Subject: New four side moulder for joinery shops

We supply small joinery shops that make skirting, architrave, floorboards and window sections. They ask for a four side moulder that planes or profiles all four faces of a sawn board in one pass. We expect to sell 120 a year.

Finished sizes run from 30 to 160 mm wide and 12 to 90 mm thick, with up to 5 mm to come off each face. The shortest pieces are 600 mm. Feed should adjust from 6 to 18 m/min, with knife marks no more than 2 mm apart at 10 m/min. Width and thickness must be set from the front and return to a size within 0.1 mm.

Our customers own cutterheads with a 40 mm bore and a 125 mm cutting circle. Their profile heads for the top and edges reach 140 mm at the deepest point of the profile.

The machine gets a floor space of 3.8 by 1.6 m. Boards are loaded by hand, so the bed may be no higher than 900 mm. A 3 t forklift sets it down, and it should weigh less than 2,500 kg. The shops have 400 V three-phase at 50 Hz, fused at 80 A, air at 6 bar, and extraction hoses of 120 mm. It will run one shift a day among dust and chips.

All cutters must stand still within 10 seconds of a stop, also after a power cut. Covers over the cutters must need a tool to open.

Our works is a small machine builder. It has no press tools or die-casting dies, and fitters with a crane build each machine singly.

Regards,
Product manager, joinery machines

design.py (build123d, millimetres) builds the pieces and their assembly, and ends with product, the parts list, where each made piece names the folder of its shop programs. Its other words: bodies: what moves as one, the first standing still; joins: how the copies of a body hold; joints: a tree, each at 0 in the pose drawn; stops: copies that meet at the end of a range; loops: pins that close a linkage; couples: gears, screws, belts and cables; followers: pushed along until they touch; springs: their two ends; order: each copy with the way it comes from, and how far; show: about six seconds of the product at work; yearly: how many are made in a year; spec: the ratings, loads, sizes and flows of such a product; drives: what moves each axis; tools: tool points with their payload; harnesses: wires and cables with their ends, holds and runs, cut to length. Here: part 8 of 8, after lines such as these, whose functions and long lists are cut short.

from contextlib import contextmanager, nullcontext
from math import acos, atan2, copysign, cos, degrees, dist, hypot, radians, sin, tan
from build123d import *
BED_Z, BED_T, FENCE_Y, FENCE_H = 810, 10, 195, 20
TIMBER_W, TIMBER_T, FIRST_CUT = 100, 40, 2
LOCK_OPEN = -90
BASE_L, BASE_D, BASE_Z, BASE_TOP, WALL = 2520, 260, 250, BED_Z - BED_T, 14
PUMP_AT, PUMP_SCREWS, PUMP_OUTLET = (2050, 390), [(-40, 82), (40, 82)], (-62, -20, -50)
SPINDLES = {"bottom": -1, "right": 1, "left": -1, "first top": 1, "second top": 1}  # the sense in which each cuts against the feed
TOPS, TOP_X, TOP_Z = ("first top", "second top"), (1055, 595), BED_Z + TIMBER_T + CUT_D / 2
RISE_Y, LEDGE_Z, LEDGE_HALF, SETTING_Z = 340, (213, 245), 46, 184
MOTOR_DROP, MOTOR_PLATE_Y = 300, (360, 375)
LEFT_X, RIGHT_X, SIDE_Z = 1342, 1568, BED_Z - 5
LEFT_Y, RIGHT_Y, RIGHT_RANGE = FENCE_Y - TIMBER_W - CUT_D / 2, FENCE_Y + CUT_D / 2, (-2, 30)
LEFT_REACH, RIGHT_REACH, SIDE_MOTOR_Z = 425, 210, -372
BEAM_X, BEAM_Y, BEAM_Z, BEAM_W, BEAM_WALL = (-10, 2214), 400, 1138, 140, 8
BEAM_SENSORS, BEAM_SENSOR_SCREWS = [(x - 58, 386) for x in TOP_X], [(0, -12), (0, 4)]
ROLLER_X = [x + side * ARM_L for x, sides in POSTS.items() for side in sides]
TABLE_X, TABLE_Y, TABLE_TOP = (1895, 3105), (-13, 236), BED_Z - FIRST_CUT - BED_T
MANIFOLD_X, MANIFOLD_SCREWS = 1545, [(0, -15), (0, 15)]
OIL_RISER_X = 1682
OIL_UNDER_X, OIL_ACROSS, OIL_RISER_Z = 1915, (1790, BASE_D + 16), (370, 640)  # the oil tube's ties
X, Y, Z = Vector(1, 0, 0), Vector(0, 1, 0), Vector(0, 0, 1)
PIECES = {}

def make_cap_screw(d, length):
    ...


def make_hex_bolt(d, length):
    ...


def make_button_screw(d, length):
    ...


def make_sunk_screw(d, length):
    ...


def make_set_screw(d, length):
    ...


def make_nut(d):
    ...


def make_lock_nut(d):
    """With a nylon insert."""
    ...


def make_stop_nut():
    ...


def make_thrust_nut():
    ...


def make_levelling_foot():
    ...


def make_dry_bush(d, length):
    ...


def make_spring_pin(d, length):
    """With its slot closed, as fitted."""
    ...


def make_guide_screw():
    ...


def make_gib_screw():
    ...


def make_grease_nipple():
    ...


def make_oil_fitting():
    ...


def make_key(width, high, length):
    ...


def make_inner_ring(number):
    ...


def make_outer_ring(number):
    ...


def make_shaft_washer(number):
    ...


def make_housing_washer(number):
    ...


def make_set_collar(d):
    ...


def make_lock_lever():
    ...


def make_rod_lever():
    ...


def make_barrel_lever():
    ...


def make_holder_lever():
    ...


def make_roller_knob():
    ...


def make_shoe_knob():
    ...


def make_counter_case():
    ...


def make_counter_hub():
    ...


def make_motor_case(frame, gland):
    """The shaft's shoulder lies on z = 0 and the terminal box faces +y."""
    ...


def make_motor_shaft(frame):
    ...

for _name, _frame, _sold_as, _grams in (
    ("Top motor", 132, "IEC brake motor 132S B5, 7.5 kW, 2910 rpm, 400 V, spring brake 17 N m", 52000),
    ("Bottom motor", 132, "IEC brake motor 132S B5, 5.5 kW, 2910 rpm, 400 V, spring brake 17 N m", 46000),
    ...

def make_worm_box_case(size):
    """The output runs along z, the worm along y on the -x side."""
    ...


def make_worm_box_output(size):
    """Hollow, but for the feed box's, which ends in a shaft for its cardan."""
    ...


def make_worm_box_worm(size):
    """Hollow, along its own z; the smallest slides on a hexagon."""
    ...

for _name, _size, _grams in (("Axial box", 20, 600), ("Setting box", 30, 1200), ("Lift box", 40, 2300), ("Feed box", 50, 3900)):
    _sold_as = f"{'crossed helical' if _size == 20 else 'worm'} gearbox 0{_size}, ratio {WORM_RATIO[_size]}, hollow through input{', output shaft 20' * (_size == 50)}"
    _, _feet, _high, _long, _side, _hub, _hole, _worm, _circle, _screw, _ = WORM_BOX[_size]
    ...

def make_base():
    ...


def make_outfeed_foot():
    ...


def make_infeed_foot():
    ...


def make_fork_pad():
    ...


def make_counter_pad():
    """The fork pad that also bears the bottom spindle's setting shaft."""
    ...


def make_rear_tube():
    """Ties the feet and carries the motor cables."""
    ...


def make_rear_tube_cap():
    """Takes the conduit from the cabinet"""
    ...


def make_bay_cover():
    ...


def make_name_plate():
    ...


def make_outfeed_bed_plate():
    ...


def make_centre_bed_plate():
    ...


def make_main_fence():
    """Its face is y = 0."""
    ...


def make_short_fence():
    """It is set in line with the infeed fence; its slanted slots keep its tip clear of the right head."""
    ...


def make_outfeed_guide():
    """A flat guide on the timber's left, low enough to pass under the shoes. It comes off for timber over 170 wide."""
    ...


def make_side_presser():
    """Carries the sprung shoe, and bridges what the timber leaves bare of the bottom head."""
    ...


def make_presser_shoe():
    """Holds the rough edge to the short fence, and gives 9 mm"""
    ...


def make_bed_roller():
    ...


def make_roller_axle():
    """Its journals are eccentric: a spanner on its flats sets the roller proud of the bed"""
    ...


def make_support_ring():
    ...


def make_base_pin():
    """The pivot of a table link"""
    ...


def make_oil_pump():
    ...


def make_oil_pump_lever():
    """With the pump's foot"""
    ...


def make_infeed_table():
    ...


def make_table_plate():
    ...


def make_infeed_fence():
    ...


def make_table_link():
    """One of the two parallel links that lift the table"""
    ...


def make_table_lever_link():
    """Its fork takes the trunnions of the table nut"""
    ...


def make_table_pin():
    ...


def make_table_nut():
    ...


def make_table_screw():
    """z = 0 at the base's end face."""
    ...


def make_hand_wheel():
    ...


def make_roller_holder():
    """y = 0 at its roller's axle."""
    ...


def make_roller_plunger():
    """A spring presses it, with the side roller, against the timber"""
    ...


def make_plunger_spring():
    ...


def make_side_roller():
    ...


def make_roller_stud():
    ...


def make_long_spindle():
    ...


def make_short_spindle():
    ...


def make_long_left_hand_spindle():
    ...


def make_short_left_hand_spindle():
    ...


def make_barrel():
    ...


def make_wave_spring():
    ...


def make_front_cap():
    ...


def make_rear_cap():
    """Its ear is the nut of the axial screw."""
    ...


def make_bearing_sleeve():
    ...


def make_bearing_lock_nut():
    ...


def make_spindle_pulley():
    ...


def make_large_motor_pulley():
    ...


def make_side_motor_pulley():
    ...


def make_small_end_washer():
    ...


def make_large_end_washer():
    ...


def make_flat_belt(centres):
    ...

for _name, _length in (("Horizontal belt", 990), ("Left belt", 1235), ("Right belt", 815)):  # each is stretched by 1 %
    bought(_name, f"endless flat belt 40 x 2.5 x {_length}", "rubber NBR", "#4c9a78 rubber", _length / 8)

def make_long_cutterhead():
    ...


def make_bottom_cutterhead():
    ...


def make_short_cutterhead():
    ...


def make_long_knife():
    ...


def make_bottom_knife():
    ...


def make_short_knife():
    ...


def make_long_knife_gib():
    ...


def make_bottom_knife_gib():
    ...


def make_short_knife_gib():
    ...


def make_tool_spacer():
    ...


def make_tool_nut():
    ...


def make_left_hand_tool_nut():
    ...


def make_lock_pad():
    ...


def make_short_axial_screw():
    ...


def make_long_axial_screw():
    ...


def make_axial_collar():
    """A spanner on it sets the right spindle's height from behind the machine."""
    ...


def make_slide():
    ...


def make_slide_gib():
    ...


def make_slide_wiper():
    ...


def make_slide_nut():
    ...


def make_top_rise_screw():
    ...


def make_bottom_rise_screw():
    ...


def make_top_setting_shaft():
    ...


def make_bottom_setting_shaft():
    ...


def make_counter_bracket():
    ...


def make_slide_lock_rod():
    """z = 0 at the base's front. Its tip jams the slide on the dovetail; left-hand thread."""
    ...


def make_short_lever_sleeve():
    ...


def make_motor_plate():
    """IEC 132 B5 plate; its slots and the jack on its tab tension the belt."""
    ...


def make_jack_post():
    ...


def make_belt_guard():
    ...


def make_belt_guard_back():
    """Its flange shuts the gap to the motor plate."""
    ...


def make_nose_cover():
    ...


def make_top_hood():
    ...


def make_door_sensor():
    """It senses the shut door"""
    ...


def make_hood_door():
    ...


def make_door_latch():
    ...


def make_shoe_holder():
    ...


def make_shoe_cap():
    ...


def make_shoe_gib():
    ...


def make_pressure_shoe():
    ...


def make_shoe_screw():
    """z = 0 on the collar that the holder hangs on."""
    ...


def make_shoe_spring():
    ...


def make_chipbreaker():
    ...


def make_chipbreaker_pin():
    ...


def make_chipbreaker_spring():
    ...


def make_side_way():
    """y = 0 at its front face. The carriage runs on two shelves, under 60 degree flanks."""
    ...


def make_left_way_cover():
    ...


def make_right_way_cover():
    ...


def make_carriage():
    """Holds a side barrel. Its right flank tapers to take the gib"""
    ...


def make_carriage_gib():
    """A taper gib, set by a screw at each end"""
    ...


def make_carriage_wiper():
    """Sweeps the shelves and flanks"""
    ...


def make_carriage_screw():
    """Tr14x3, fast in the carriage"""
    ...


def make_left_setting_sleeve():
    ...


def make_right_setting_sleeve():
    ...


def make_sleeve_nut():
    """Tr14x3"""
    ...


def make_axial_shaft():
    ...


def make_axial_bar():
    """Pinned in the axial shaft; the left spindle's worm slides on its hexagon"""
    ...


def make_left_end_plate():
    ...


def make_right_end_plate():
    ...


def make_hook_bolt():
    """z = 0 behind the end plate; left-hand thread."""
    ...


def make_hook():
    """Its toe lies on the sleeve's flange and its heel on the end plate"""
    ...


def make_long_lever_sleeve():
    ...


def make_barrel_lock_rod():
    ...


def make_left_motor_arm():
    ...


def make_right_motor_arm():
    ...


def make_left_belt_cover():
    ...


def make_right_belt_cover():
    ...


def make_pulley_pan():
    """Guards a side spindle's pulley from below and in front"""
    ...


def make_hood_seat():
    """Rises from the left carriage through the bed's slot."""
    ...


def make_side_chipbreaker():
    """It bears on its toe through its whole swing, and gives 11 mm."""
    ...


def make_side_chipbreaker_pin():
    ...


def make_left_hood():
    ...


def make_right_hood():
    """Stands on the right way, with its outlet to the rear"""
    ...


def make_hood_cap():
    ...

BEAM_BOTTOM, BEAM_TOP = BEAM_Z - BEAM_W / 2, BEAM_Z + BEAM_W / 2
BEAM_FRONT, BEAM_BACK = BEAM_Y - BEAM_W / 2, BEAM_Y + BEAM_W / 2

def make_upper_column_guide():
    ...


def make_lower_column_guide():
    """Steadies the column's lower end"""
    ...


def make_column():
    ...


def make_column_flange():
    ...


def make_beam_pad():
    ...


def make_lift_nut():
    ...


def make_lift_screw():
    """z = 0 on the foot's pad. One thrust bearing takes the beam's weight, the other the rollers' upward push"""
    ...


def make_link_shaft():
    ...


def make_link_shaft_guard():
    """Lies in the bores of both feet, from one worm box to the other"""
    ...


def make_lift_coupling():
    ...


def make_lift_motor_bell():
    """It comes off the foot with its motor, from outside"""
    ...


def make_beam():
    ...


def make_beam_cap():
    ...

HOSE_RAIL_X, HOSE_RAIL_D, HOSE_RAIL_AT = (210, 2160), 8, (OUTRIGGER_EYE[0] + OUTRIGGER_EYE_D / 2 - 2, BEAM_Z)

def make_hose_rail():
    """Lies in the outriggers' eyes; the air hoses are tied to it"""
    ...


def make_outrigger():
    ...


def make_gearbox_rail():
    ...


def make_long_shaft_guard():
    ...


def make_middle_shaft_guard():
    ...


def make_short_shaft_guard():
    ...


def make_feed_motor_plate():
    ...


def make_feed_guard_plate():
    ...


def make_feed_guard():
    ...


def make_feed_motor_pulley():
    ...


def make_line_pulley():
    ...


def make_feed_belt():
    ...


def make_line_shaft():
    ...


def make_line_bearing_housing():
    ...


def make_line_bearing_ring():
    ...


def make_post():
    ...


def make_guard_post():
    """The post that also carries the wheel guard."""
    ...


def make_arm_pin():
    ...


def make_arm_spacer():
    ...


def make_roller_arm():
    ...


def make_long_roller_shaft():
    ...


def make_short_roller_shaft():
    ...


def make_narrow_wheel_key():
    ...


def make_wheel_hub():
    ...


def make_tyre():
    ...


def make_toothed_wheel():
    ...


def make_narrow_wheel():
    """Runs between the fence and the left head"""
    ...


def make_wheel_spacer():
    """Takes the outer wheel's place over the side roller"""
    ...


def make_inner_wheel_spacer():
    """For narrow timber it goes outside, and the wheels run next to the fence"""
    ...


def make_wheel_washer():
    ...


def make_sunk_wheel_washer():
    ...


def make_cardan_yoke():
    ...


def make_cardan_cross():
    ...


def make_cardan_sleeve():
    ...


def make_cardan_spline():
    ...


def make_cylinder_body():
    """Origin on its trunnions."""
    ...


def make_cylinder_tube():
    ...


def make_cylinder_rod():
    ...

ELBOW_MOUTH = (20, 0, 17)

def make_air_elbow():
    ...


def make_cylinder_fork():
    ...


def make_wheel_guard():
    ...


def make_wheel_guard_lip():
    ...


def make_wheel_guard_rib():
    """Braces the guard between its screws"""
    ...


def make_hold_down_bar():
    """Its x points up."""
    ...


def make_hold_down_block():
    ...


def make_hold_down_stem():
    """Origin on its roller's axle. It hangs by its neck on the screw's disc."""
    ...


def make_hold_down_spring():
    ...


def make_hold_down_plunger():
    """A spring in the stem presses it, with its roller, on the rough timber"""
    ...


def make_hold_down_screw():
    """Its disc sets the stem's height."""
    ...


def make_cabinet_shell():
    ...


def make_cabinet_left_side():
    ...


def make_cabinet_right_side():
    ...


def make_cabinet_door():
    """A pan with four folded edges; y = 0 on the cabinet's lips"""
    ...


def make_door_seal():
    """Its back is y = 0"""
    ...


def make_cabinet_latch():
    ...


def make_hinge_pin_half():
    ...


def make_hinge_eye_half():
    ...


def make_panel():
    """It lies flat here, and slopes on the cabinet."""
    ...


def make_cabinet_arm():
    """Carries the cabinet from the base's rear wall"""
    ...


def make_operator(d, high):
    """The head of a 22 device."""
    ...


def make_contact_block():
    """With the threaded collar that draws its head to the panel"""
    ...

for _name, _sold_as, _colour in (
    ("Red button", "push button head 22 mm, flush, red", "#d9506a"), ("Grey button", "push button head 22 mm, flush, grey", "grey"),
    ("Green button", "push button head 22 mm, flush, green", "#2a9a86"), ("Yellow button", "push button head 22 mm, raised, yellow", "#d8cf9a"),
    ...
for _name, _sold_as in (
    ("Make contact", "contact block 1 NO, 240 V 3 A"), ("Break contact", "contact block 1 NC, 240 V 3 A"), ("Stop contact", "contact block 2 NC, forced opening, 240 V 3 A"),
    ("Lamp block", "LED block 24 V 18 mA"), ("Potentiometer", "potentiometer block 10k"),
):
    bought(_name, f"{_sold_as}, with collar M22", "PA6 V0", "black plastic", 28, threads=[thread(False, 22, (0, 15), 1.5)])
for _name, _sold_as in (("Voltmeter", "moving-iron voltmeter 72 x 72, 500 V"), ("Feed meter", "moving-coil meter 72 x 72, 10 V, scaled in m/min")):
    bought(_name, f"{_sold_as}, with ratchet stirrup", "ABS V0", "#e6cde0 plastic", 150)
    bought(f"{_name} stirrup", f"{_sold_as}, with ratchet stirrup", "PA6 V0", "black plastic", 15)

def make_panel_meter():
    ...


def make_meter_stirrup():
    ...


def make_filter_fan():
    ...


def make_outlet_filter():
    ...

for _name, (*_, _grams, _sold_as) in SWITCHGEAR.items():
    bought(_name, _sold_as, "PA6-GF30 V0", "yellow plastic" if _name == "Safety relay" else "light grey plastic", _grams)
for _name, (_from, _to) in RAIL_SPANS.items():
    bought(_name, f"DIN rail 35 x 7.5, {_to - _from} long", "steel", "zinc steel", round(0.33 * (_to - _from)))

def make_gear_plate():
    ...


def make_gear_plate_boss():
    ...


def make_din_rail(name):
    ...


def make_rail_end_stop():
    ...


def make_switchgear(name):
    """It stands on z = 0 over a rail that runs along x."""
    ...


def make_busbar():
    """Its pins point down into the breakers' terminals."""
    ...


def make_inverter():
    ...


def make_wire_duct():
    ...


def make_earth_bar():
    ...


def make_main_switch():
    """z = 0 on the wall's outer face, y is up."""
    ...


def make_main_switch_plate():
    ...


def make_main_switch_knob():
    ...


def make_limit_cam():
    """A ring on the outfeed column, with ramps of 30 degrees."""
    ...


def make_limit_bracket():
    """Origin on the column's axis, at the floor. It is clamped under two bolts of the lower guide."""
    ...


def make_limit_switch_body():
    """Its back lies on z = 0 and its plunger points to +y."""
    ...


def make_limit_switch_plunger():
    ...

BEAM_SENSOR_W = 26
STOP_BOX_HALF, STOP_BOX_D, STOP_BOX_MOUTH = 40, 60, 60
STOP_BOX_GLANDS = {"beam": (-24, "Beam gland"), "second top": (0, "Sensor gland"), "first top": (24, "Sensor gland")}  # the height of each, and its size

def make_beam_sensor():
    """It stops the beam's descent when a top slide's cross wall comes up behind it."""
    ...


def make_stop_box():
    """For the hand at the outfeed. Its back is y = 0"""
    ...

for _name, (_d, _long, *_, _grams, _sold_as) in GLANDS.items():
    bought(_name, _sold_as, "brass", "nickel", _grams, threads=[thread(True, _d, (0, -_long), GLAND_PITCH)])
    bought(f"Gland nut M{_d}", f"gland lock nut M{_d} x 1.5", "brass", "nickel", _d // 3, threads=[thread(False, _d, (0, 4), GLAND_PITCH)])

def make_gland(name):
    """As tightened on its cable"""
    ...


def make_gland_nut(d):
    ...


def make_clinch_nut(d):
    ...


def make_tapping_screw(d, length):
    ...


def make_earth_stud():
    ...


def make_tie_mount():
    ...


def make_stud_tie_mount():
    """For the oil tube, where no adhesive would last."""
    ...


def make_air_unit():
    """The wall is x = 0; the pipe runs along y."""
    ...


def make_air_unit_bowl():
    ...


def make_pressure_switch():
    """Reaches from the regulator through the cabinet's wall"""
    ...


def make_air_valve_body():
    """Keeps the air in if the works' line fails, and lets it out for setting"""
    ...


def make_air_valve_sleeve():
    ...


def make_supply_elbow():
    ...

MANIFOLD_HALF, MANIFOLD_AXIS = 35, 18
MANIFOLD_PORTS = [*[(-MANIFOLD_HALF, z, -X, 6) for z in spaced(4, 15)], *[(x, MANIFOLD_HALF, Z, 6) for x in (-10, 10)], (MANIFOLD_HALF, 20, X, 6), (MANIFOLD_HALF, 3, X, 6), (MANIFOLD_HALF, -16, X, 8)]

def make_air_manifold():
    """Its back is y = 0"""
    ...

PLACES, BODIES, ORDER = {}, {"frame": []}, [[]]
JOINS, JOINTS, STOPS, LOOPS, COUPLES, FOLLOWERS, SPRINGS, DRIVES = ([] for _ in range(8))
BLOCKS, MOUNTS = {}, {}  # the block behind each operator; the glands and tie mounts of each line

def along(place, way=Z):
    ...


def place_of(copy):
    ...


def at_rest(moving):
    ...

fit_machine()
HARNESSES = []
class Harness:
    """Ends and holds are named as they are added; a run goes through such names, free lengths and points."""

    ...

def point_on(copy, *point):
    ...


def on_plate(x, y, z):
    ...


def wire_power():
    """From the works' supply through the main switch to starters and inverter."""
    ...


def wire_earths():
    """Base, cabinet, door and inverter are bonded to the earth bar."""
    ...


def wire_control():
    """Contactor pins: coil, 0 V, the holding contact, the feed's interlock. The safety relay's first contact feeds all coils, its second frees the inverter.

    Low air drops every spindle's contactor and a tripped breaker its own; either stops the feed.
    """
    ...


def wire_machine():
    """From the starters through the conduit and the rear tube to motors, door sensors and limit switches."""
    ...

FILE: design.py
def wire_beam():
    """Along the hose rail to the outfeed's emergency stop. From its box the way down leads through both of the beam's sensors."""
    loom, box, d = Harness("Beam", "@cabinet"), place_of("Stop box-1").position, 7.3

    def enter(name):
        return loom.enter(f"{name} terminals", "Stop box-1", box + (STOP_BOX_MOUTH, STOP_BOX_D / 2, STOP_BOX_GLANDS[name][0]), X, Z, STOP_BOX_MOUTH, 3.5)

    def tied(x, d, side):
        """Over (1) or under (-1) the air hoses."""
        return loom.fork(f"rail {x}", Vector(x, *HOSE_RAIL_AT) + Vector(0, -1, 2 * side).normalized() * (HOSE_RAIL_D + d) / 2, X, tie="Hose rail-1")

    ties = [tied(x, d, 1) for x in range(2050, 300, -145)]
    loom.run(loom.device("X1", "Terminal row-1", -1), 215, on_plate(-150, 100, 775), loom.gland("Beam gland-1"), 730, (2330, 460, 750), (2230, 475, 930), (2150, 525, 1060), ties[0])
    for a, b in zip(ties, ties[1:]):
        loom.straight(a, b)
    loom.run(ties[-1], 172, enter("beam"))
    cores = (("over limit", 8, "brown"), ("0V", 2, "blue"), ("coil down", 11, "black"), ("stop link 1", 12, "white"), ("stop loop 2", 13, "grey"), ("stop link 3", 14, "red"), ("stop loop 4", 15, "violet"))
    loom.cable("7x0.5 flex cable", "X1", "beam terminals", [(net, pin, k, colour, 0.25) for k, (net, pin, colour) in enumerate(cores, 1)], d=d)

    chain = ("over limit", "first top clear", "coil down")
    for k, (name, (x, y)) in enumerate(zip(TOPS, BEAM_SENSORS)):
        tail = Vector(x - BEAM_SENSOR_W / 2, y, BEAM_BOTTOM - BEAM_SENSOR_W / 2)
        ties = [tied(at, 5.2, -1) for at in ((830, 680, 530, 400, 260), (380, 300))[k]]
        loom.run(loom.end(name, f"Beam sensor-{k + 1}", "lead", tail, -X, Y), 280, tail + (-65, 40, 4), tail + (-80, 105, 15), ties[0])
        for a, b in zip(ties, ties[1:]):
            loom.straight(a, b)
        loom.run(ties[-1], 135 + 25 * k, enter(name))
        loom.cable("3x0.34 cable", name, f"{name} terminals", [(chain[k], 1, 1, "brown", 0.25), ("0V", 2, 2, "blue", 0.02), (chain[k + 1], 3, 3, "black", 0.25)], d=5.2)


def pipe_air():
    """From the air unit to the manifold, and along the hose rail and over the beam to each cylinder."""

    def socket(loom, n):
        x, z, way, _ = MANIFOLD_PORTS[n - 1]
        return loom.end(f"port {n}", "Air manifold-1", "fitting", (MANIFOLD_X + x, BEAM_BACK + MANIFOLD_AXIS, BEAM_Z + z), way, Y)

    def elbow(loom, name, copy):
        return loom.end(name, copy, "fitting", point_on(copy, *ELBOW_MOUTH), along(place_of(copy), X), Y, after="Supply elbow-1")

    def tied(loom, x, d):
        return loom.fork(f"rail {x}", (x, HOSE_RAIL_AT[0] - (HOSE_RAIL_D + d) / 2, HOSE_RAIL_AT[1]), X, tie="Hose rail-1")

    def over(loom, start, n, length, x=None):
        x = x or round(place_of(f"Air elbow-{n}").position.X)
        loom.run(start, length, (x, BEAM_BACK - 5, BEAM_TOP + 5), (x, BEAM_FRONT + 15, BEAM_TOP + 6), elbow(loom, f"cylinder {n}", f"Air elbow-{n}"))
        loom.cable("black PU hose", f"port {n}", f"cylinder {n}", d=6)

    before_manifold = MOUNTS["air"][0]
    loom = Harness("Outfeed air", before_manifold)
    tie = tied(loom, 1380, 15)
    for n in range(1, 5):
        loom.run(socket(loom, n), 142, tie)
    for x, d, n in ((1285, 15, 4), (1160, 13, 0), (1040, 13, 0), (915, 13, 3), (765, 12, 0), (615, 12, 0), (465, 12, 2), (355, 6, 0), (245, 6, 1)):
        tie = loom.straight(tie, tied(loom, x, d))
        if n:
            over(loom, tie, n, 375)
    for n in (5, 6):
        loom = Harness(f"Cylinder {n} air", before_manifold)
        over(loom, socket(loom, n), n, 320, (MANIFOLD_X + ROLLER_X[n - 1]) // 2)
    loom = Harness("Infeed air", before_manifold)
    tie = tied(loom, 1710, 15)
    for n in (7, 8, 9):
        loom.run(socket(loom, n), 142, tie)
    tie = loom.straight(tie, tied(loom, 1823, 15))
    over(loom, tie, 7, 375)
    over(loom, tie, 8, 445, 1945)
    tie = loom.straight(tie, tied(loom, 1950, 8))
    loom.run(elbow(loom, "supply", "Supply elbow-1"), 385, (2370, 428, 980), loom.mount(MOUNTS["air"][0], 8), 285, (2080, 495, 1060), tie)
    loom.cable("black PU hose", "supply", "port 9", d=8)


def pipe_oil():
    """From the pump under the base, and up its back to the bed."""
    loom, x = Harness("Bed oil", MOUNTS["oil"][-1]), OIL_UNDER_X
    front, back, across, low, high = (loom.mount(copy, 4) for copy in MOUNTS["oil"])
    pump = loom.end("pump", "Oil pump-1", "fitting", place_of("Oil pump-1").position + PUMP_OUTLET, -X, Y, after="Oil pump-1")
    bed = loom.end("bed", "Oil fitting-1", "fitting", place_of("Oil fitting-1").position + Y * 16.7, Y, after="Oil fitting-1")
    loom.run(pump, 178, (x + 5, -20, BASE_Z + 25), front, BASE_D - 60, back, 168, (x - 30, BASE_D + 16, LEDGE_Z[0] + 12), across)
    loom.run(across, 230, (OIL_RISER_X + 20, BASE_D + 10, BASE_Z - 10), low, 270, high, 205, (OIL_RISER_X + 8, BASE_D + 55, BED_Z - 45), bed)
    loom.cable("white PA hose", pump, bed, d=4)


wire_power()
wire_earths()
wire_control()
wire_machine()
wire_beam()
pipe_air()
pipe_oil()


# ---------------------------------------------------------------- Assembly


def placed(name, piece):
    return [place * piece for place in PLACES[name]]


if __name__ == "__main__":
    assembly = Compound(children=[
        *placed("Base", make_base()),  # Base
        *placed("Outfeed foot", make_outfeed_foot()),  # Outfeed foot
        *placed("Infeed foot", make_infeed_foot()),  # Infeed foot
        *placed("Fork pad", make_fork_pad()),  # Fork pad
        *placed("Counter pad", make_counter_pad()),  # Counter pad
        *placed("Rear tube", make_rear_tube()),  # Rear tube
        *placed("Rear tube cap", make_rear_tube_cap()),  # Rear tube cap
        *placed("Bay cover", make_bay_cover()),  # Bay cover
        *placed("Name plate", make_name_plate()),  # Name plate
        *placed("Outfeed bed plate", make_outfeed_bed_plate()),  # Outfeed bed plate
        *placed("Centre bed plate", make_centre_bed_plate()),  # Centre bed plate
        *placed("Main fence", make_main_fence()),  # Main fence
        *placed("Short fence", make_short_fence()),  # Short fence
        *placed("Outfeed guide", make_outfeed_guide()),  # Outfeed guide
        *placed("Side presser", make_side_presser()),  # Side presser
        *placed("Presser shoe", make_presser_shoe()),  # Presser shoe
        *placed("Bed roller", make_bed_roller()),  # Bed roller
        *placed("Roller axle", make_roller_axle()),  # Roller axle
        *placed("Base pin", make_base_pin()),  # Base pin
        *placed("Infeed table", make_infeed_table()),  # Infeed table
        *placed("Table plate", make_table_plate()),  # Table plate
        *placed("Infeed fence", make_infeed_fence()),  # Infeed fence
        *placed("Table link", make_table_link()),  # Table link
        *placed("Table lever link", make_table_lever_link()),  # Table lever link
        *placed("Table pin", make_table_pin()),  # Table pin
        *placed("Table nut", make_table_nut()),  # Table nut
        *placed("Table screw", make_table_screw()),  # Table screw
        *placed("Hand wheel", make_hand_wheel()),  # Hand wheel
        *placed("Roller holder", make_roller_holder()),  # Roller holder
        *placed("Roller plunger", make_roller_plunger()),  # Roller plunger
        *placed("Plunger spring", make_plunger_spring()),  # Plunger spring
        *placed("Side roller", make_side_roller()),  # Side roller
        *placed("Roller stud", make_roller_stud()),  # Roller stud
        *placed("Long spindle", make_long_spindle()),  # Long spindle
        *placed("Short spindle", make_short_spindle()),  # Short spindle
        *placed("Long left-hand spindle", make_long_left_hand_spindle()),  # Long left-hand spindle
        *placed("Short left-hand spindle", make_short_left_hand_spindle()),  # Short left-hand spindle
        *placed("Barrel", make_barrel()),  # Barrel
        *placed("Front cap", make_front_cap()),  # Front cap
        *placed("Rear cap", make_rear_cap()),  # Rear cap
        *placed("Bearing sleeve", make_bearing_sleeve()),  # Bearing sleeve
        *placed("Spindle pulley", make_spindle_pulley()),  # Spindle pulley
        *placed("Large motor pulley", make_large_motor_pulley()),  # Large motor pulley
        *placed("Side motor pulley", make_side_motor_pulley()),  # Side motor pulley
        *placed("Small end washer", make_small_end_washer()),  # Small end washer
        *placed("Large end washer", make_large_end_washer()),  # Large end washer
        *placed("Long cutterhead", make_long_cutterhead()),  # Long cutterhead
        *placed("Bottom cutterhead", make_bottom_cutterhead()),  # Bottom cutterhead
        *placed("Short cutterhead", make_short_cutterhead()),  # Short cutterhead
        *placed("Long knife", make_long_knife()),  # Long knife
        *placed("Bottom knife", make_bottom_knife()),  # Bottom knife
        *placed("Short knife", make_short_knife()),  # Short knife
        *placed("Long knife gib", make_long_knife_gib()),  # Long knife gib
        *placed("Bottom knife gib", make_bottom_knife_gib()),  # Bottom knife gib
        *placed("Short knife gib", make_short_knife_gib()),  # Short knife gib
        *placed("Tool spacer", make_tool_spacer()),  # Tool spacer
        *placed("Tool nut", make_tool_nut()),  # Tool nut
        *placed("Left-hand tool nut", make_left_hand_tool_nut()),  # Left-hand tool nut
        *placed("Lock pad", make_lock_pad()),  # Lock pad
        *placed("Short axial screw", make_short_axial_screw()),  # Short axial screw
        *placed("Long axial screw", make_long_axial_screw()),  # Long axial screw
        *placed("Axial collar", make_axial_collar()),  # Axial collar
        *placed("Slide", make_slide()),  # Slide
        *placed("Slide gib", make_slide_gib()),  # Slide gib
        *placed("Slide wiper", make_slide_wiper()),  # Slide wiper
        *placed("Slide nut", make_slide_nut()),  # Slide nut
        *placed("Top rise screw", make_top_rise_screw()),  # Top rise screw
        *placed("Bottom rise screw", make_bottom_rise_screw()),  # Bottom rise screw
        *placed("Top setting shaft", make_top_setting_shaft()),  # Top setting shaft
        *placed("Bottom setting shaft", make_bottom_setting_shaft()),  # Bottom setting shaft
        *placed("Counter bracket", make_counter_bracket()),  # Counter bracket
        *placed("Slide lock rod", make_slide_lock_rod()),  # Slide lock rod
        *placed("Short lever sleeve", make_short_lever_sleeve()),  # Short lever sleeve
        *placed("Motor plate", make_motor_plate()),  # Motor plate
        *placed("Jack post", make_jack_post()),  # Jack post
        *placed("Belt guard", make_belt_guard()),  # Belt guard
        *placed("Belt guard back", make_belt_guard_back()),  # Belt guard back
        *placed("Nose cover", make_nose_cover()),  # Nose cover
        *placed("Top hood", make_top_hood()),  # Top hood
        *placed("Hood door", make_hood_door()),  # Hood door
        *placed("Shoe holder", make_shoe_holder()),  # Shoe holder
        *placed("Shoe cap", make_shoe_cap()),  # Shoe cap
        *placed("Shoe gib", make_shoe_gib()),  # Shoe gib
        *placed("Pressure shoe", make_pressure_shoe()),  # Pressure shoe
        *placed("Shoe screw", make_shoe_screw()),  # Shoe screw
        *placed("Shoe spring", make_shoe_spring()),  # Shoe spring
        *placed("Chipbreaker", make_chipbreaker()),  # Chipbreaker
        *placed("Chipbreaker pin", make_chipbreaker_pin()),  # Chipbreaker pin
        *placed("Chipbreaker spring", make_chipbreaker_spring()),  # Chipbreaker spring
        *placed("Side way", make_side_way()),  # Side way
        *placed("Left way cover", make_left_way_cover()),  # Left way cover
        *placed("Right way cover", make_right_way_cover()),  # Right way cover
        *placed("Carriage", make_carriage()),  # Carriage
        *placed("Carriage gib", make_carriage_gib()),  # Carriage gib
        *placed("Carriage wiper", make_carriage_wiper()),  # Carriage wiper
        *placed("Carriage screw", make_carriage_screw()),  # Carriage screw
        *placed("Left setting sleeve", make_left_setting_sleeve()),  # Left setting sleeve
        *placed("Right setting sleeve", make_right_setting_sleeve()),  # Right setting sleeve
        *placed("Sleeve nut", make_sleeve_nut()),  # Sleeve nut
        *placed("Axial shaft", make_axial_shaft()),  # Axial shaft
        *placed("Axial bar", make_axial_bar()),  # Axial bar
        *placed("Left end plate", make_left_end_plate()),  # Left end plate
        *placed("Right end plate", make_right_end_plate()),  # Right end plate
        *placed("Hook bolt", make_hook_bolt()),  # Hook bolt
        *placed("Hook", make_hook()),  # Hook
        *placed("Long lever sleeve", make_long_lever_sleeve()),  # Long lever sleeve
        *placed("Barrel lock rod", make_barrel_lock_rod()),  # Barrel lock rod
        *placed("Left motor arm", make_left_motor_arm()),  # Left motor arm
        *placed("Right motor arm", make_right_motor_arm()),  # Right motor arm
        *placed("Left belt cover", make_left_belt_cover()),  # Left belt cover
        *placed("Right belt cover", make_right_belt_cover()),  # Right belt cover
        *placed("Pulley pan", make_pulley_pan()),  # Pulley pan
        *placed("Hood seat", make_hood_seat()),  # Hood seat
        *placed("Side chipbreaker", make_side_chipbreaker()),  # Side chipbreaker
        *placed("Side chipbreaker pin", make_side_chipbreaker_pin()),  # Side chipbreaker pin
        *placed("Left hood", make_left_hood()),  # Left hood
        *placed("Right hood", make_right_hood()),  # Right hood
        *placed("Hood cap", make_hood_cap()),  # Hood cap
        *placed("Upper column guide", make_upper_column_guide()),  # Upper column guide
        *placed("Lower column guide", make_lower_column_guide()),  # Lower column guide
        *placed("Column", make_column()),  # Column
        *placed("Column flange", make_column_flange()),  # Column flange
        *placed("Beam pad", make_beam_pad()),  # Beam pad
        *placed("Lift nut", make_lift_nut()),  # Lift nut
        *placed("Lift screw", make_lift_screw()),  # Lift screw
        *placed("Link shaft", make_link_shaft()),  # Link shaft
        *placed("Link shaft guard", make_link_shaft_guard()),  # Link shaft guard
        *placed("Lift coupling", make_lift_coupling()),  # Lift coupling
        *placed("Lift motor bell", make_lift_motor_bell()),  # Lift motor bell
        *placed("Beam", make_beam()),  # Beam
        *placed("Beam cap", make_beam_cap()),  # Beam cap
        *placed("Hose rail", make_hose_rail()),  # Hose rail
        *placed("Outrigger", make_outrigger()),  # Outrigger
        *placed("Gearbox rail", make_gearbox_rail()),  # Gearbox rail
        *placed("Long shaft guard", make_long_shaft_guard()),  # Long shaft guard
        *placed("Middle shaft guard", make_middle_shaft_guard()),  # Middle shaft guard
        *placed("Short shaft guard", make_short_shaft_guard()),  # Short shaft guard
        *placed("Feed motor plate", make_feed_motor_plate()),  # Feed motor plate

        *placed("Feed guard plate", make_feed_guard_plate()),  # Feed guard plate
        *placed("Feed guard", make_feed_guard()),  # Feed guard
        *placed("Feed motor pulley", make_feed_motor_pulley()),  # Feed motor pulley
        *placed("Line pulley", make_line_pulley()),  # Line pulley
        *placed("Line shaft", make_line_shaft()),  # Line shaft
        *placed("Post", make_post()),  # Post
        *placed("Guard post", make_guard_post()),  # Guard post
        *placed("Arm pin", make_arm_pin()),  # Arm pin
        *placed("Arm spacer", make_arm_spacer()),  # Arm spacer
        *placed("Roller arm", make_roller_arm()),  # Roller arm
        *placed("Long roller shaft", make_long_roller_shaft()),  # Long roller shaft
        *placed("Short roller shaft", make_short_roller_shaft()),  # Short roller shaft
        *placed("Wheel hub", make_wheel_hub()),  # Wheel hub
        *placed("Tyre", make_tyre()),  # Tyre
        *placed("Toothed wheel", make_toothed_wheel()),  # Toothed wheel
        *placed("Narrow wheel", make_narrow_wheel()),  # Narrow wheel
        *placed("Wheel spacer", make_wheel_spacer()),  # Wheel spacer
        *placed("Inner wheel spacer", make_inner_wheel_spacer()),  # Inner wheel spacer
        *placed("Wheel washer", make_wheel_washer()),  # Wheel washer
        *placed("Sunk wheel washer", make_sunk_wheel_washer()),  # Sunk wheel washer
        *placed("Cylinder fork", make_cylinder_fork()),  # Cylinder fork
        *placed("Wheel guard", make_wheel_guard()),  # Wheel guard
        *placed("Wheel guard lip", make_wheel_guard_lip()),  # Wheel guard lip
        *placed("Wheel guard rib", make_wheel_guard_rib()),  # Wheel guard rib
        *placed("Hold-down bar", make_hold_down_bar()),  # Hold-down bar
        *placed("Hold-down block", make_hold_down_block()),  # Hold-down block
        *placed("Hold-down stem", make_hold_down_stem()),  # Hold-down stem
        *placed("Hold-down spring", make_hold_down_spring()),  # Hold-down spring
        *placed("Hold-down plunger", make_hold_down_plunger()),  # Hold-down plunger
        *placed("Hold-down screw", make_hold_down_screw()),  # Hold-down screw
        *placed("Cabinet shell", make_cabinet_shell()),  # Cabinet shell
        *placed("Cabinet left side", make_cabinet_left_side()),  # Cabinet left side
        *placed("Cabinet right side", make_cabinet_right_side()),  # Cabinet right side
        *placed("Cabinet door", make_cabinet_door()),  # Cabinet door
        *placed("Panel", make_panel()),  # Panel
        *placed("Cabinet arm", make_cabinet_arm()),  # Cabinet arm
        *placed("Gear plate", make_gear_plate()),  # Gear plate
        *placed("Gear plate boss", make_gear_plate_boss()),  # Gear plate boss
        *placed("Limit cam", make_limit_cam()),  # Limit cam
        *placed("Limit bracket", make_limit_bracket()),  # Limit bracket
        *placed("Air elbow", make_air_elbow()),  # Air elbow
        *placed("Air manifold", make_air_manifold()),  # Air manifold
        *placed("Air unit", make_air_unit()),  # Air unit
        *placed("Air unit bowl", make_air_unit_bowl()),  # Air unit bowl
        *placed("Air valve body", make_air_valve_body()),  # Air valve body
        *placed("Air valve sleeve", make_air_valve_sleeve()),  # Air valve sleeve
        *placed("Axial box case", make_worm_box_case(20)),  # Axial box case
        *placed("Axial box output", make_worm_box_output(20)),  # Axial box output
        *placed("Axial box worm", make_worm_box_worm(20)),  # Axial box worm
        *placed("Barrel lever", make_barrel_lever()),  # Barrel lever
        *placed("Beam gland", make_gland("Beam gland")),  # Beam gland
        *placed("Beam sensor", make_beam_sensor()),  # Beam sensor
        *placed("Bearing 6004 inner", make_inner_ring(6004)),  # Bearing 6004 inner
        *placed("Bearing 6004 outer", make_outer_ring(6004)),  # Bearing 6004 outer
        *placed("Bearing 6006 inner", make_inner_ring(6006)),  # Bearing 6006 inner
        *placed("Bearing 6006 outer", make_outer_ring(6006)),  # Bearing 6006 outer
        *placed("Bearing 6008 inner", make_inner_ring(6008)),  # Bearing 6008 inner
        *placed("Bearing 6008 outer", make_outer_ring(6008)),  # Bearing 6008 outer
        *placed("Bearing 7008 inner", make_inner_ring(7008)),  # Bearing 7008 inner
        *placed("Bearing 7008 outer", make_outer_ring(7008)),  # Bearing 7008 outer
        *placed("Bearing lock nut", make_bearing_lock_nut()),  # Bearing lock nut
        *placed("Bottom motor case", make_motor_case(132, "Motor gland")),  # Bottom motor case
        *placed("Bottom motor shaft", make_motor_shaft(132)),  # Bottom motor shaft
        *placed("Break contact", make_contact_block()),  # Break contact
        *placed("Busbar", make_busbar()),  # Busbar
        *placed("Button screw M4x6", make_button_screw(4, 6)),  # Button screw M4x6
        *placed("Button screw M5x10", make_button_screw(5, 10)),  # Button screw M5x10
        *placed("Button screw M5x12", make_button_screw(5, 12)),  # Button screw M5x12
        *placed("Button screw M6x12", make_button_screw(6, 12)),  # Button screw M6x12
        *placed("Button screw M6x20", make_button_screw(6, 20)),  # Button screw M6x20
        *placed("Button screw M8x12", make_button_screw(8, 12)),  # Button screw M8x12
        *placed("Cabinet latch", make_cabinet_latch()),  # Cabinet latch
        *placed("Cap screw M4x8", make_cap_screw(4, 8)),  # Cap screw M4x8
        *placed("Cap screw M4x16", make_cap_screw(4, 16)),  # Cap screw M4x16
        *placed("Cap screw M4x25", make_cap_screw(4, 25)),  # Cap screw M4x25
        *placed("Cap screw M4x35", make_cap_screw(4, 35)),  # Cap screw M4x35
        *placed("Cap screw M5x12", make_cap_screw(5, 12)),  # Cap screw M5x12
        *placed("Cap screw M5x16", make_cap_screw(5, 16)),  # Cap screw M5x16
        *placed("Cap screw M5x30", make_cap_screw(5, 30)),  # Cap screw M5x30
        *placed("Cap screw M5x35", make_cap_screw(5, 35)),  # Cap screw M5x35
        *placed("Cap screw M6x8", make_cap_screw(6, 8)),  # Cap screw M6x8
        *placed("Cap screw M6x12", make_cap_screw(6, 12)),  # Cap screw M6x12
        *placed("Cap screw M6x16", make_cap_screw(6, 16)),  # Cap screw M6x16
        *placed("Cap screw M6x20", make_cap_screw(6, 20)),  # Cap screw M6x20
        *placed("Cap screw M6x25", make_cap_screw(6, 25)),  # Cap screw M6x25
        *placed("Cap screw M6x40", make_cap_screw(6, 40)),  # Cap screw M6x40
        *placed("Cap screw M6x50", make_cap_screw(6, 50)),  # Cap screw M6x50
        *placed("Cap screw M6x80", make_cap_screw(6, 80)),  # Cap screw M6x80
        *placed("Cap screw M8x20", make_cap_screw(8, 20)),  # Cap screw M8x20
        *placed("Cap screw M8x30", make_cap_screw(8, 30)),  # Cap screw M8x30
        *placed("Cap screw M8x35", make_cap_screw(8, 35)),  # Cap screw M8x35
        *placed("Cap screw M8x120", make_cap_screw(8, 120)),  # Cap screw M8x120
        *placed("Cap screw M10x20", make_cap_screw(10, 20)),  # Cap screw M10x20
        *placed("Cap screw M10x25", make_cap_screw(10, 25)),  # Cap screw M10x25
        *placed("Cap screw M10x30", make_cap_screw(10, 30)),  # Cap screw M10x30
        *placed("Cap screw M10x35", make_cap_screw(10, 35)),  # Cap screw M10x35
        *placed("Cap screw M12x40", make_cap_screw(12, 40)),  # Cap screw M12x40
        *placed("Cap screw M12x160", make_cap_screw(12, 160)),  # Cap screw M12x160
        *placed("Cardan cross", make_cardan_cross()),  # Cardan cross
        *placed("Cardan sleeve", make_cardan_sleeve()),  # Cardan sleeve
        *placed("Cardan spline", make_cardan_spline()),  # Cardan spline
        *placed("Cardan yoke", make_cardan_yoke()),  # Cardan yoke
        *placed("Clinch nut M5", make_clinch_nut(5)),  # Clinch nut M5
        *placed("Conduit gland", make_gland("Conduit gland")),  # Conduit gland
        *placed("Contactor", make_switchgear("Contactor")),  # Contactor
        *placed("Control breaker", make_switchgear("Control breaker")),  # Control breaker
        *placed("Control supply", make_switchgear("Control supply")),  # Control supply
        *placed("Counter case", make_counter_case()),  # Counter case
        *placed("Counter hub", make_counter_hub()),  # Counter hub
        *placed("Cylinder body", make_cylinder_body()),  # Cylinder body
        *placed("Cylinder rod", make_cylinder_rod()),  # Cylinder rod
        *placed("Cylinder tube", make_cylinder_tube()),  # Cylinder tube
        *placed("Door latch", make_door_latch()),  # Door latch
        *placed("Door seal", make_door_seal()),  # Door seal
        *placed("Door sensor", make_door_sensor()),  # Door sensor
        *placed("Dry bush 20x30", make_dry_bush(20, 30)),  # Dry bush 20x30
        *placed("Earth bar", make_earth_bar()),  # Earth bar
        *placed("Earth gland", make_gland("Earth gland")),  # Earth gland
        *placed("Earth stud", make_earth_stud()),  # Earth stud
        *placed("Emergency stop", make_operator(40, 34)),  # Emergency stop
        *placed("Feed belt", make_feed_belt()),  # Feed belt
        *placed("Feed box case", make_worm_box_case(50)),  # Feed box case
        *placed("Feed box output", make_worm_box_output(50)),  # Feed box output
        *placed("Feed box worm", make_worm_box_worm(50)),  # Feed box worm
        *placed("Feed breaker", make_switchgear("Feed breaker")),  # Feed breaker
        *placed("Feed gland", make_gland("Feed gland")),  # Feed gland
        *placed("Feed meter", make_panel_meter()),  # Feed meter
        *placed("Feed meter stirrup", make_meter_stirrup()),  # Feed meter stirrup
        *placed("Feed motor case", make_motor_case(100, "Feed gland")),  # Feed motor case
        *placed("Feed motor shaft", make_motor_shaft(100)),  # Feed motor shaft
        *placed("Filter fan", make_filter_fan()),  # Filter fan
        *placed("Gib screw", make_gib_screw()),  # Gib screw
        *placed("Gland nut M16", make_gland_nut(16)),  # Gland nut M16
        *placed("Gland nut M20", make_gland_nut(20)),  # Gland nut M20
        *placed("Gland nut M40", make_gland_nut(40)),  # Gland nut M40
        *placed("Gland nut M50", make_gland_nut(50)),  # Gland nut M50
        *placed("Grease nipple", make_grease_nipple()),  # Grease nipple
        *placed("Green button", make_operator(22, 11)),  # Green button
        *placed("Grey button", make_operator(22, 11)),  # Grey button
        *placed("Guide screw", make_guide_screw()),  # Guide screw
        *placed("Hex bolt M8x16", make_hex_bolt(8, 16)),  # Hex bolt M8x16
        *placed("Hex bolt M8x20", make_hex_bolt(8, 20)),  # Hex bolt M8x20
        *placed("Hex bolt M8x25", make_hex_bolt(8, 25)),  # Hex bolt M8x25
        *placed("Hex bolt M8x45", make_hex_bolt(8, 45)),  # Hex bolt M8x45
        *placed("Hex bolt M10x25", make_hex_bolt(10, 25)),  # Hex bolt M10x25
        *placed("Hex bolt M10x30", make_hex_bolt(10, 30)),  # Hex bolt M10x30
        *placed("Hex bolt M12x20", make_hex_bolt(12, 20)),  # Hex bolt M12x20
        *placed("Hex bolt M12x25", make_hex_bolt(12, 25)),  # Hex bolt M12x25
        *placed("Hex bolt M12x30", make_hex_bolt(12, 30)),  # Hex bolt M12x30
        *placed("Hinge eye half", make_hinge_eye_half()),  # Hinge eye half
        *placed("Hinge pin half", make_hinge_pin_half()),  # Hinge pin half
        *placed("Holder lever", make_holder_lever()),  # Holder lever
        *placed("Horizontal belt", make_flat_belt(MOTOR_DROP)),  # Horizontal belt
        *placed("Inverter", make_inverter()),  # Inverter
        *placed("Key 4x4x20", make_key(4, 4, 20)),  # Key 4x4x20
        *placed("Key 4x4x25", make_key(4, 4, 25)),  # Key 4x4x25
        *placed("Key 5x5x20", make_key(5, 5, 20)),  # Key 5x5x20
        *placed("Key 5x5x40", make_key(5, 5, 40)),  # Key 5x5x40
        *placed("Key 6x6x32", make_key(6, 6, 32)),  # Key 6x6x32
        *placed("Key 6x6x50", make_key(6, 6, 50)),  # Key 6x6x50
        *placed("Key 8x7x45", make_key(8, 7, 45)),  # Key 8x7x45
        *placed("Key 8x7x100", make_key(8, 7, 100)),  # Key 8x7x100
        *placed("Key 10x8x125", make_key(10, 8, 125)),  # Key 10x8x125
        *placed("Lamp block", make_contact_block()),  # Lamp block
        *placed("Left belt", make_flat_belt(LEFT_REACH)),  # Left belt
        *placed("Levelling foot", make_levelling_foot()),  # Levelling foot
        *placed("Lift box case", make_worm_box_case(40)),  # Lift box case
        *placed("Lift box output", make_worm_box_output(40)),  # Lift box output
        *placed("Lift box worm", make_worm_box_worm(40)),  # Lift box worm
        *placed("Lift gland", make_gland("Lift gland")),  # Lift gland
        *placed("Lift motor case", make_motor_case(71, "Lift gland")),  # Lift motor case
        *placed("Lift motor shaft", make_motor_shaft(71)),  # Lift motor shaft
        *placed("Lift starter", make_switchgear("Lift starter")),  # Lift starter
        *placed("Limit switch body", make_limit_switch_body()),  # Limit switch body
        *placed("Limit switch plunger", make_limit_switch_plunger()),  # Limit switch plunger
        *placed("Line bearing housing", make_line_bearing_housing()),  # Line bearing housing
        *placed("Line bearing ring", make_line_bearing_ring()),  # Line bearing ring
        *placed("Lock lever", make_lock_lever()),  # Lock lever
        *placed("Lock nut M10", make_lock_nut(10)),  # Lock nut M10
        *placed("Lock nut M12", make_lock_nut(12)),  # Lock nut M12
        *placed("Long DIN rail", make_din_rail("Long DIN rail")),  # Long DIN rail
        *placed("Main switch", make_main_switch()),  # Main switch
        *placed("Main switch knob", make_main_switch_knob()),  # Main switch knob
        *placed("Main switch plate", make_main_switch_plate()),  # Main switch plate
        *placed("Make contact", make_contact_block()),  # Make contact
        *placed("Motor breaker", make_switchgear("Motor breaker")),  # Motor breaker
        *placed("Motor gland", make_gland("Motor gland")),  # Motor gland
        *placed("Narrow wheel key", make_narrow_wheel_key()),  # Narrow wheel key
        *placed("Nut M6", make_nut(6)),  # Nut M6
        *placed("Nut M8", make_nut(8)),  # Nut M8
        *placed("Nut M20", make_nut(20)),  # Nut M20
        *placed("Oil fitting", make_oil_fitting()),  # Oil fitting
        *placed("Oil pump", make_oil_pump()),  # Oil pump
        *placed("Oil pump lever", make_oil_pump_lever()),  # Oil pump lever
        *placed("Outlet filter", make_outlet_filter()),  # Outlet filter
        *placed("Panel screw", make_tapping_screw(4.2, 9.5)),  # Panel screw
        *placed("Potentiometer", make_contact_block()),  # Potentiometer
        *placed("Pressure switch", make_pressure_switch()),  # Pressure switch
        *placed("Rail end stop", make_rail_end_stop()),  # Rail end stop
        *placed("Red button", make_operator(22, 11)),  # Red button
        *placed("Right belt", make_flat_belt(RIGHT_REACH)),  # Right belt
        *placed("Rod lever", make_rod_lever()),  # Rod lever
        *placed("Roller knob", make_roller_knob()),  # Roller knob
        *placed("Safety relay", make_switchgear("Safety relay")),  # Safety relay
        *placed("Sensor gland", make_gland("Sensor gland")),  # Sensor gland
        *placed("Set collar 12 mm", make_set_collar(12)),  # Set collar 12 mm
        *placed("Set collar 16 mm", make_set_collar(16)),  # Set collar 16 mm
        *placed("Set screw M5x5", make_set_screw(5, 5)),  # Set screw M5x5
        *placed("Set screw M6x6", make_set_screw(6, 6)),  # Set screw M6x6
        *placed("Set screw M6x12", make_set_screw(6, 12)),  # Set screw M6x12
        *placed("Set screw M6x16", make_set_screw(6, 16)),  # Set screw M6x16
        *placed("Set screw M6x30", make_set_screw(6, 30)),  # Set screw M6x30
        *placed("Set screw M8x10", make_set_screw(8, 10)),  # Set screw M8x10
        *placed("Set screw M8x16", make_set_screw(8, 16)),  # Set screw M8x16
        *placed("Set screw M8x35", make_set_screw(8, 35)),  # Set screw M8x35
        *placed("Setting box case", make_worm_box_case(30)),  # Setting box case
        *placed("Setting box output", make_worm_box_output(30)),  # Setting box output
        *placed("Setting box worm", make_worm_box_worm(30)),  # Setting box worm
        *placed("Shoe knob", make_shoe_knob()),  # Shoe knob
        *placed("Short DIN rail", make_din_rail("Short DIN rail")),  # Short DIN rail
        *placed("Side motor case", make_motor_case(112, "Motor gland")),  # Side motor case
        *placed("Side motor shaft", make_motor_shaft(112)),  # Side motor shaft
        *placed("Speed knob", make_operator(22, 26)),  # Speed knob
        *placed("Spring pin 3x16", make_spring_pin(3, 16)),  # Spring pin 3x16
        *placed("Spring pin 4x20", make_spring_pin(4, 20)),  # Spring pin 4x20
        *placed("Spring pin 4x24", make_spring_pin(4, 24)),  # Spring pin 4x24
        *placed("Spring pin 5x8", make_spring_pin(5, 8)),  # Spring pin 5x8
        *placed("Spring pin 5x36", make_spring_pin(5, 36)),  # Spring pin 5x36
        *placed("Spring pin 6x20", make_spring_pin(6, 20)),  # Spring pin 6x20
        *placed("Spring pin 6x32", make_spring_pin(6, 32)),  # Spring pin 6x32
        *placed("Spring pin 6x36", make_spring_pin(6, 36)),  # Spring pin 6x36
        *placed("Spring pin 6x40", make_spring_pin(6, 40)),  # Spring pin 6x40
        *placed("Spring pin 10x24", make_spring_pin(10, 24)),  # Spring pin 10x24
        *placed("Stop box", make_stop_box()),  # Stop box
        *placed("Stop contact", make_contact_block()),  # Stop contact
        *placed("Stop nut", make_stop_nut()),  # Stop nut
        *placed("Stud tie mount", make_stud_tie_mount()),  # Stud tie mount
        *placed("Sunk screw M8x25", make_sunk_screw(8, 25)),  # Sunk screw M8x25
        *placed("Supply elbow", make_supply_elbow()),  # Supply elbow
        *placed("Supply gland", make_gland("Supply gland")),  # Supply gland
        *placed("Support ring", make_support_ring()),  # Support ring
        *placed("Terminal row", make_switchgear("Terminal row")),  # Terminal row
        *placed("Thrust 51104 runner", make_shaft_washer(51104)),  # Thrust 51104 runner
        *placed("Thrust 51104 seat", make_housing_washer(51104)),  # Thrust 51104 seat
        *placed("Thrust 51105 runner", make_shaft_washer(51105)),  # Thrust 51105 runner
        *placed("Thrust 51105 seat", make_housing_washer(51105)),  # Thrust 51105 seat
        *placed("Thrust nut", make_thrust_nut()),  # Thrust nut
        *placed("Tie mount", make_tie_mount()),  # Tie mount
        *placed("Top motor case", make_motor_case(132, "Top motor gland")),  # Top motor case
        *placed("Top motor gland", make_gland("Top motor gland")),  # Top motor gland
        *placed("Top motor shaft", make_motor_shaft(132)),  # Top motor shaft
        *placed("Voltmeter", make_panel_meter()),  # Voltmeter
        *placed("Voltmeter stirrup", make_meter_stirrup()),  # Voltmeter stirrup
        *placed("Wave spring", make_wave_spring()),  # Wave spring
        *placed("White lamp", make_operator(24, 15)),  # White lamp
        *placed("Wire duct", make_wire_duct()),  # Wire duct
        *placed("Yellow button", make_operator(22, 17)),  # Yellow button
    ])


def each(names, part, value):
    return {f"{name} {part}": value for name in names}


def set_up(thicker, wider, deeper):
    return {"beam": thicker, **each(TOPS, "slide", thicker), "left slide": -wider, "right slide": wider / 4, "bottom slide": -deeper, "table height": deeper}


def feeding(turn, lift):
    return {"feed": turn, **dict.fromkeys(at_rest("feed"), lift)}

product = {
    "name": "Five-spindle four side moulder",
    "yearly": 120,
    "pieces": {name: PIECES[name] for name in PLACES},
    "bodies": BODIES,
    "joins": JOINS,  # screws that turn or shake (shaft ends, pulleys, trunnions, guide screws) also get thread locker
    "joints": JOINTS,
    "stops": STOPS,
    "loops": LOOPS,
    "couples": COUPLES,
    "followers": FOLLOWERS,
    "springs": SPRINGS,
    "drives": DRIVES,
    "tools": [{"on": "Table plate-1", "at": [sum(TABLE_X) / 2, FENCE_Y - TIMBER_W / 2, BED_Z - FIRST_CUT], "payload_kg": 60}],
    # Supplies: 400 V three-phase, 68 A, from the works by 4 x 25 mm2 to the 80 A main switch; 24 V, 2.5 A from the control supply behind its C2 breaker.
    # Spindle motors and their brakes: a motor breaker and a contactor each; 4 x 4 mm2 to the tops (14 A), 4 x 2.5 mm2 to the others (10.5 A), by conduit and rear tube.
    # Feed motor (6.4 A): C16 breaker and inverter, screened 4 x 1.5 mm2. Lift motor (1.1 A): reversing starter, 4 x 1.5 mm2.
    # Safety relay: both emergency stops (7 x 0.5 mm2 along the beam) and both door sensors (4 x 0.25 mm2). It drops all coils and the inverter's torque.
    # In the coils' lines: pressure switch and breaker auxiliaries for the spindles; limit switches (2 x 0.5 mm2) and beam sensors (3 x 0.34 mm2) for the lift. Fan: 24 V, 0.5 mm2.
    "harnesses": HARNESSES,
    "order": ORDER[0],
    "show": [
        {"move": each(SPINDLES, "lock", LOCK_OPEN), "seconds": 0.5},
        {"move": set_up(60, 60, 5), "seconds": 1.5},
        {"move": set_up(0, 0, 0), "seconds": 1.5},
        {"move": each(SPINDLES, "lock", 0), "seconds": 0.5},
        {"move": {**{f"{name} spindle": 1440 * sense for name, sense in SPINDLES.items()}, **feeding(360, 2)}, "seconds": 3, "steady": True},
    ],
    "spec": {
        "size": [3340, None, 1450],
        "grams": 2000000,  # an estimate, without oil
        "volts": 400,
        "watts": 34900,
        "loads": [{"on": "Tyre-1", "newtons": 1070, "way": [0, 0, 1]}, {"on": "Long cutterhead-1", "newtons": 400, "way": [-1, 0, 0]}],
        "mates": [
            ["Long spindle-1", "saw arbor 40", [TOP_X[0], FENCE_Y, TOP_Z], [0, -1, 0]],
            ["Short spindle-1", "saw arbor 40", [RIGHT_X, RIGHT_Y, SIDE_Z], [0, 0, 1]],
            ["Long cutterhead-1", "saw bore 40"],
            ["Motor plate-1", "IEC 132 B5 bell"],
            ["Lift motor bell-1", "IEC 71 B14 input"],
            ["Feed motor plate-1", "IEC 100L base"],
            ["Long roller shaft-1", "keyed shaft 35"],
            ["Toothed wheel-1", "keyed hub 35"],
            ["Roller arm-1", "housing seat 6006"],
            ["Air unit-1", "G1/4 port"],
            ["Panel-1", "22 hole"],
            ["Panel-1", "cutout 72"],
        ],
    },
}
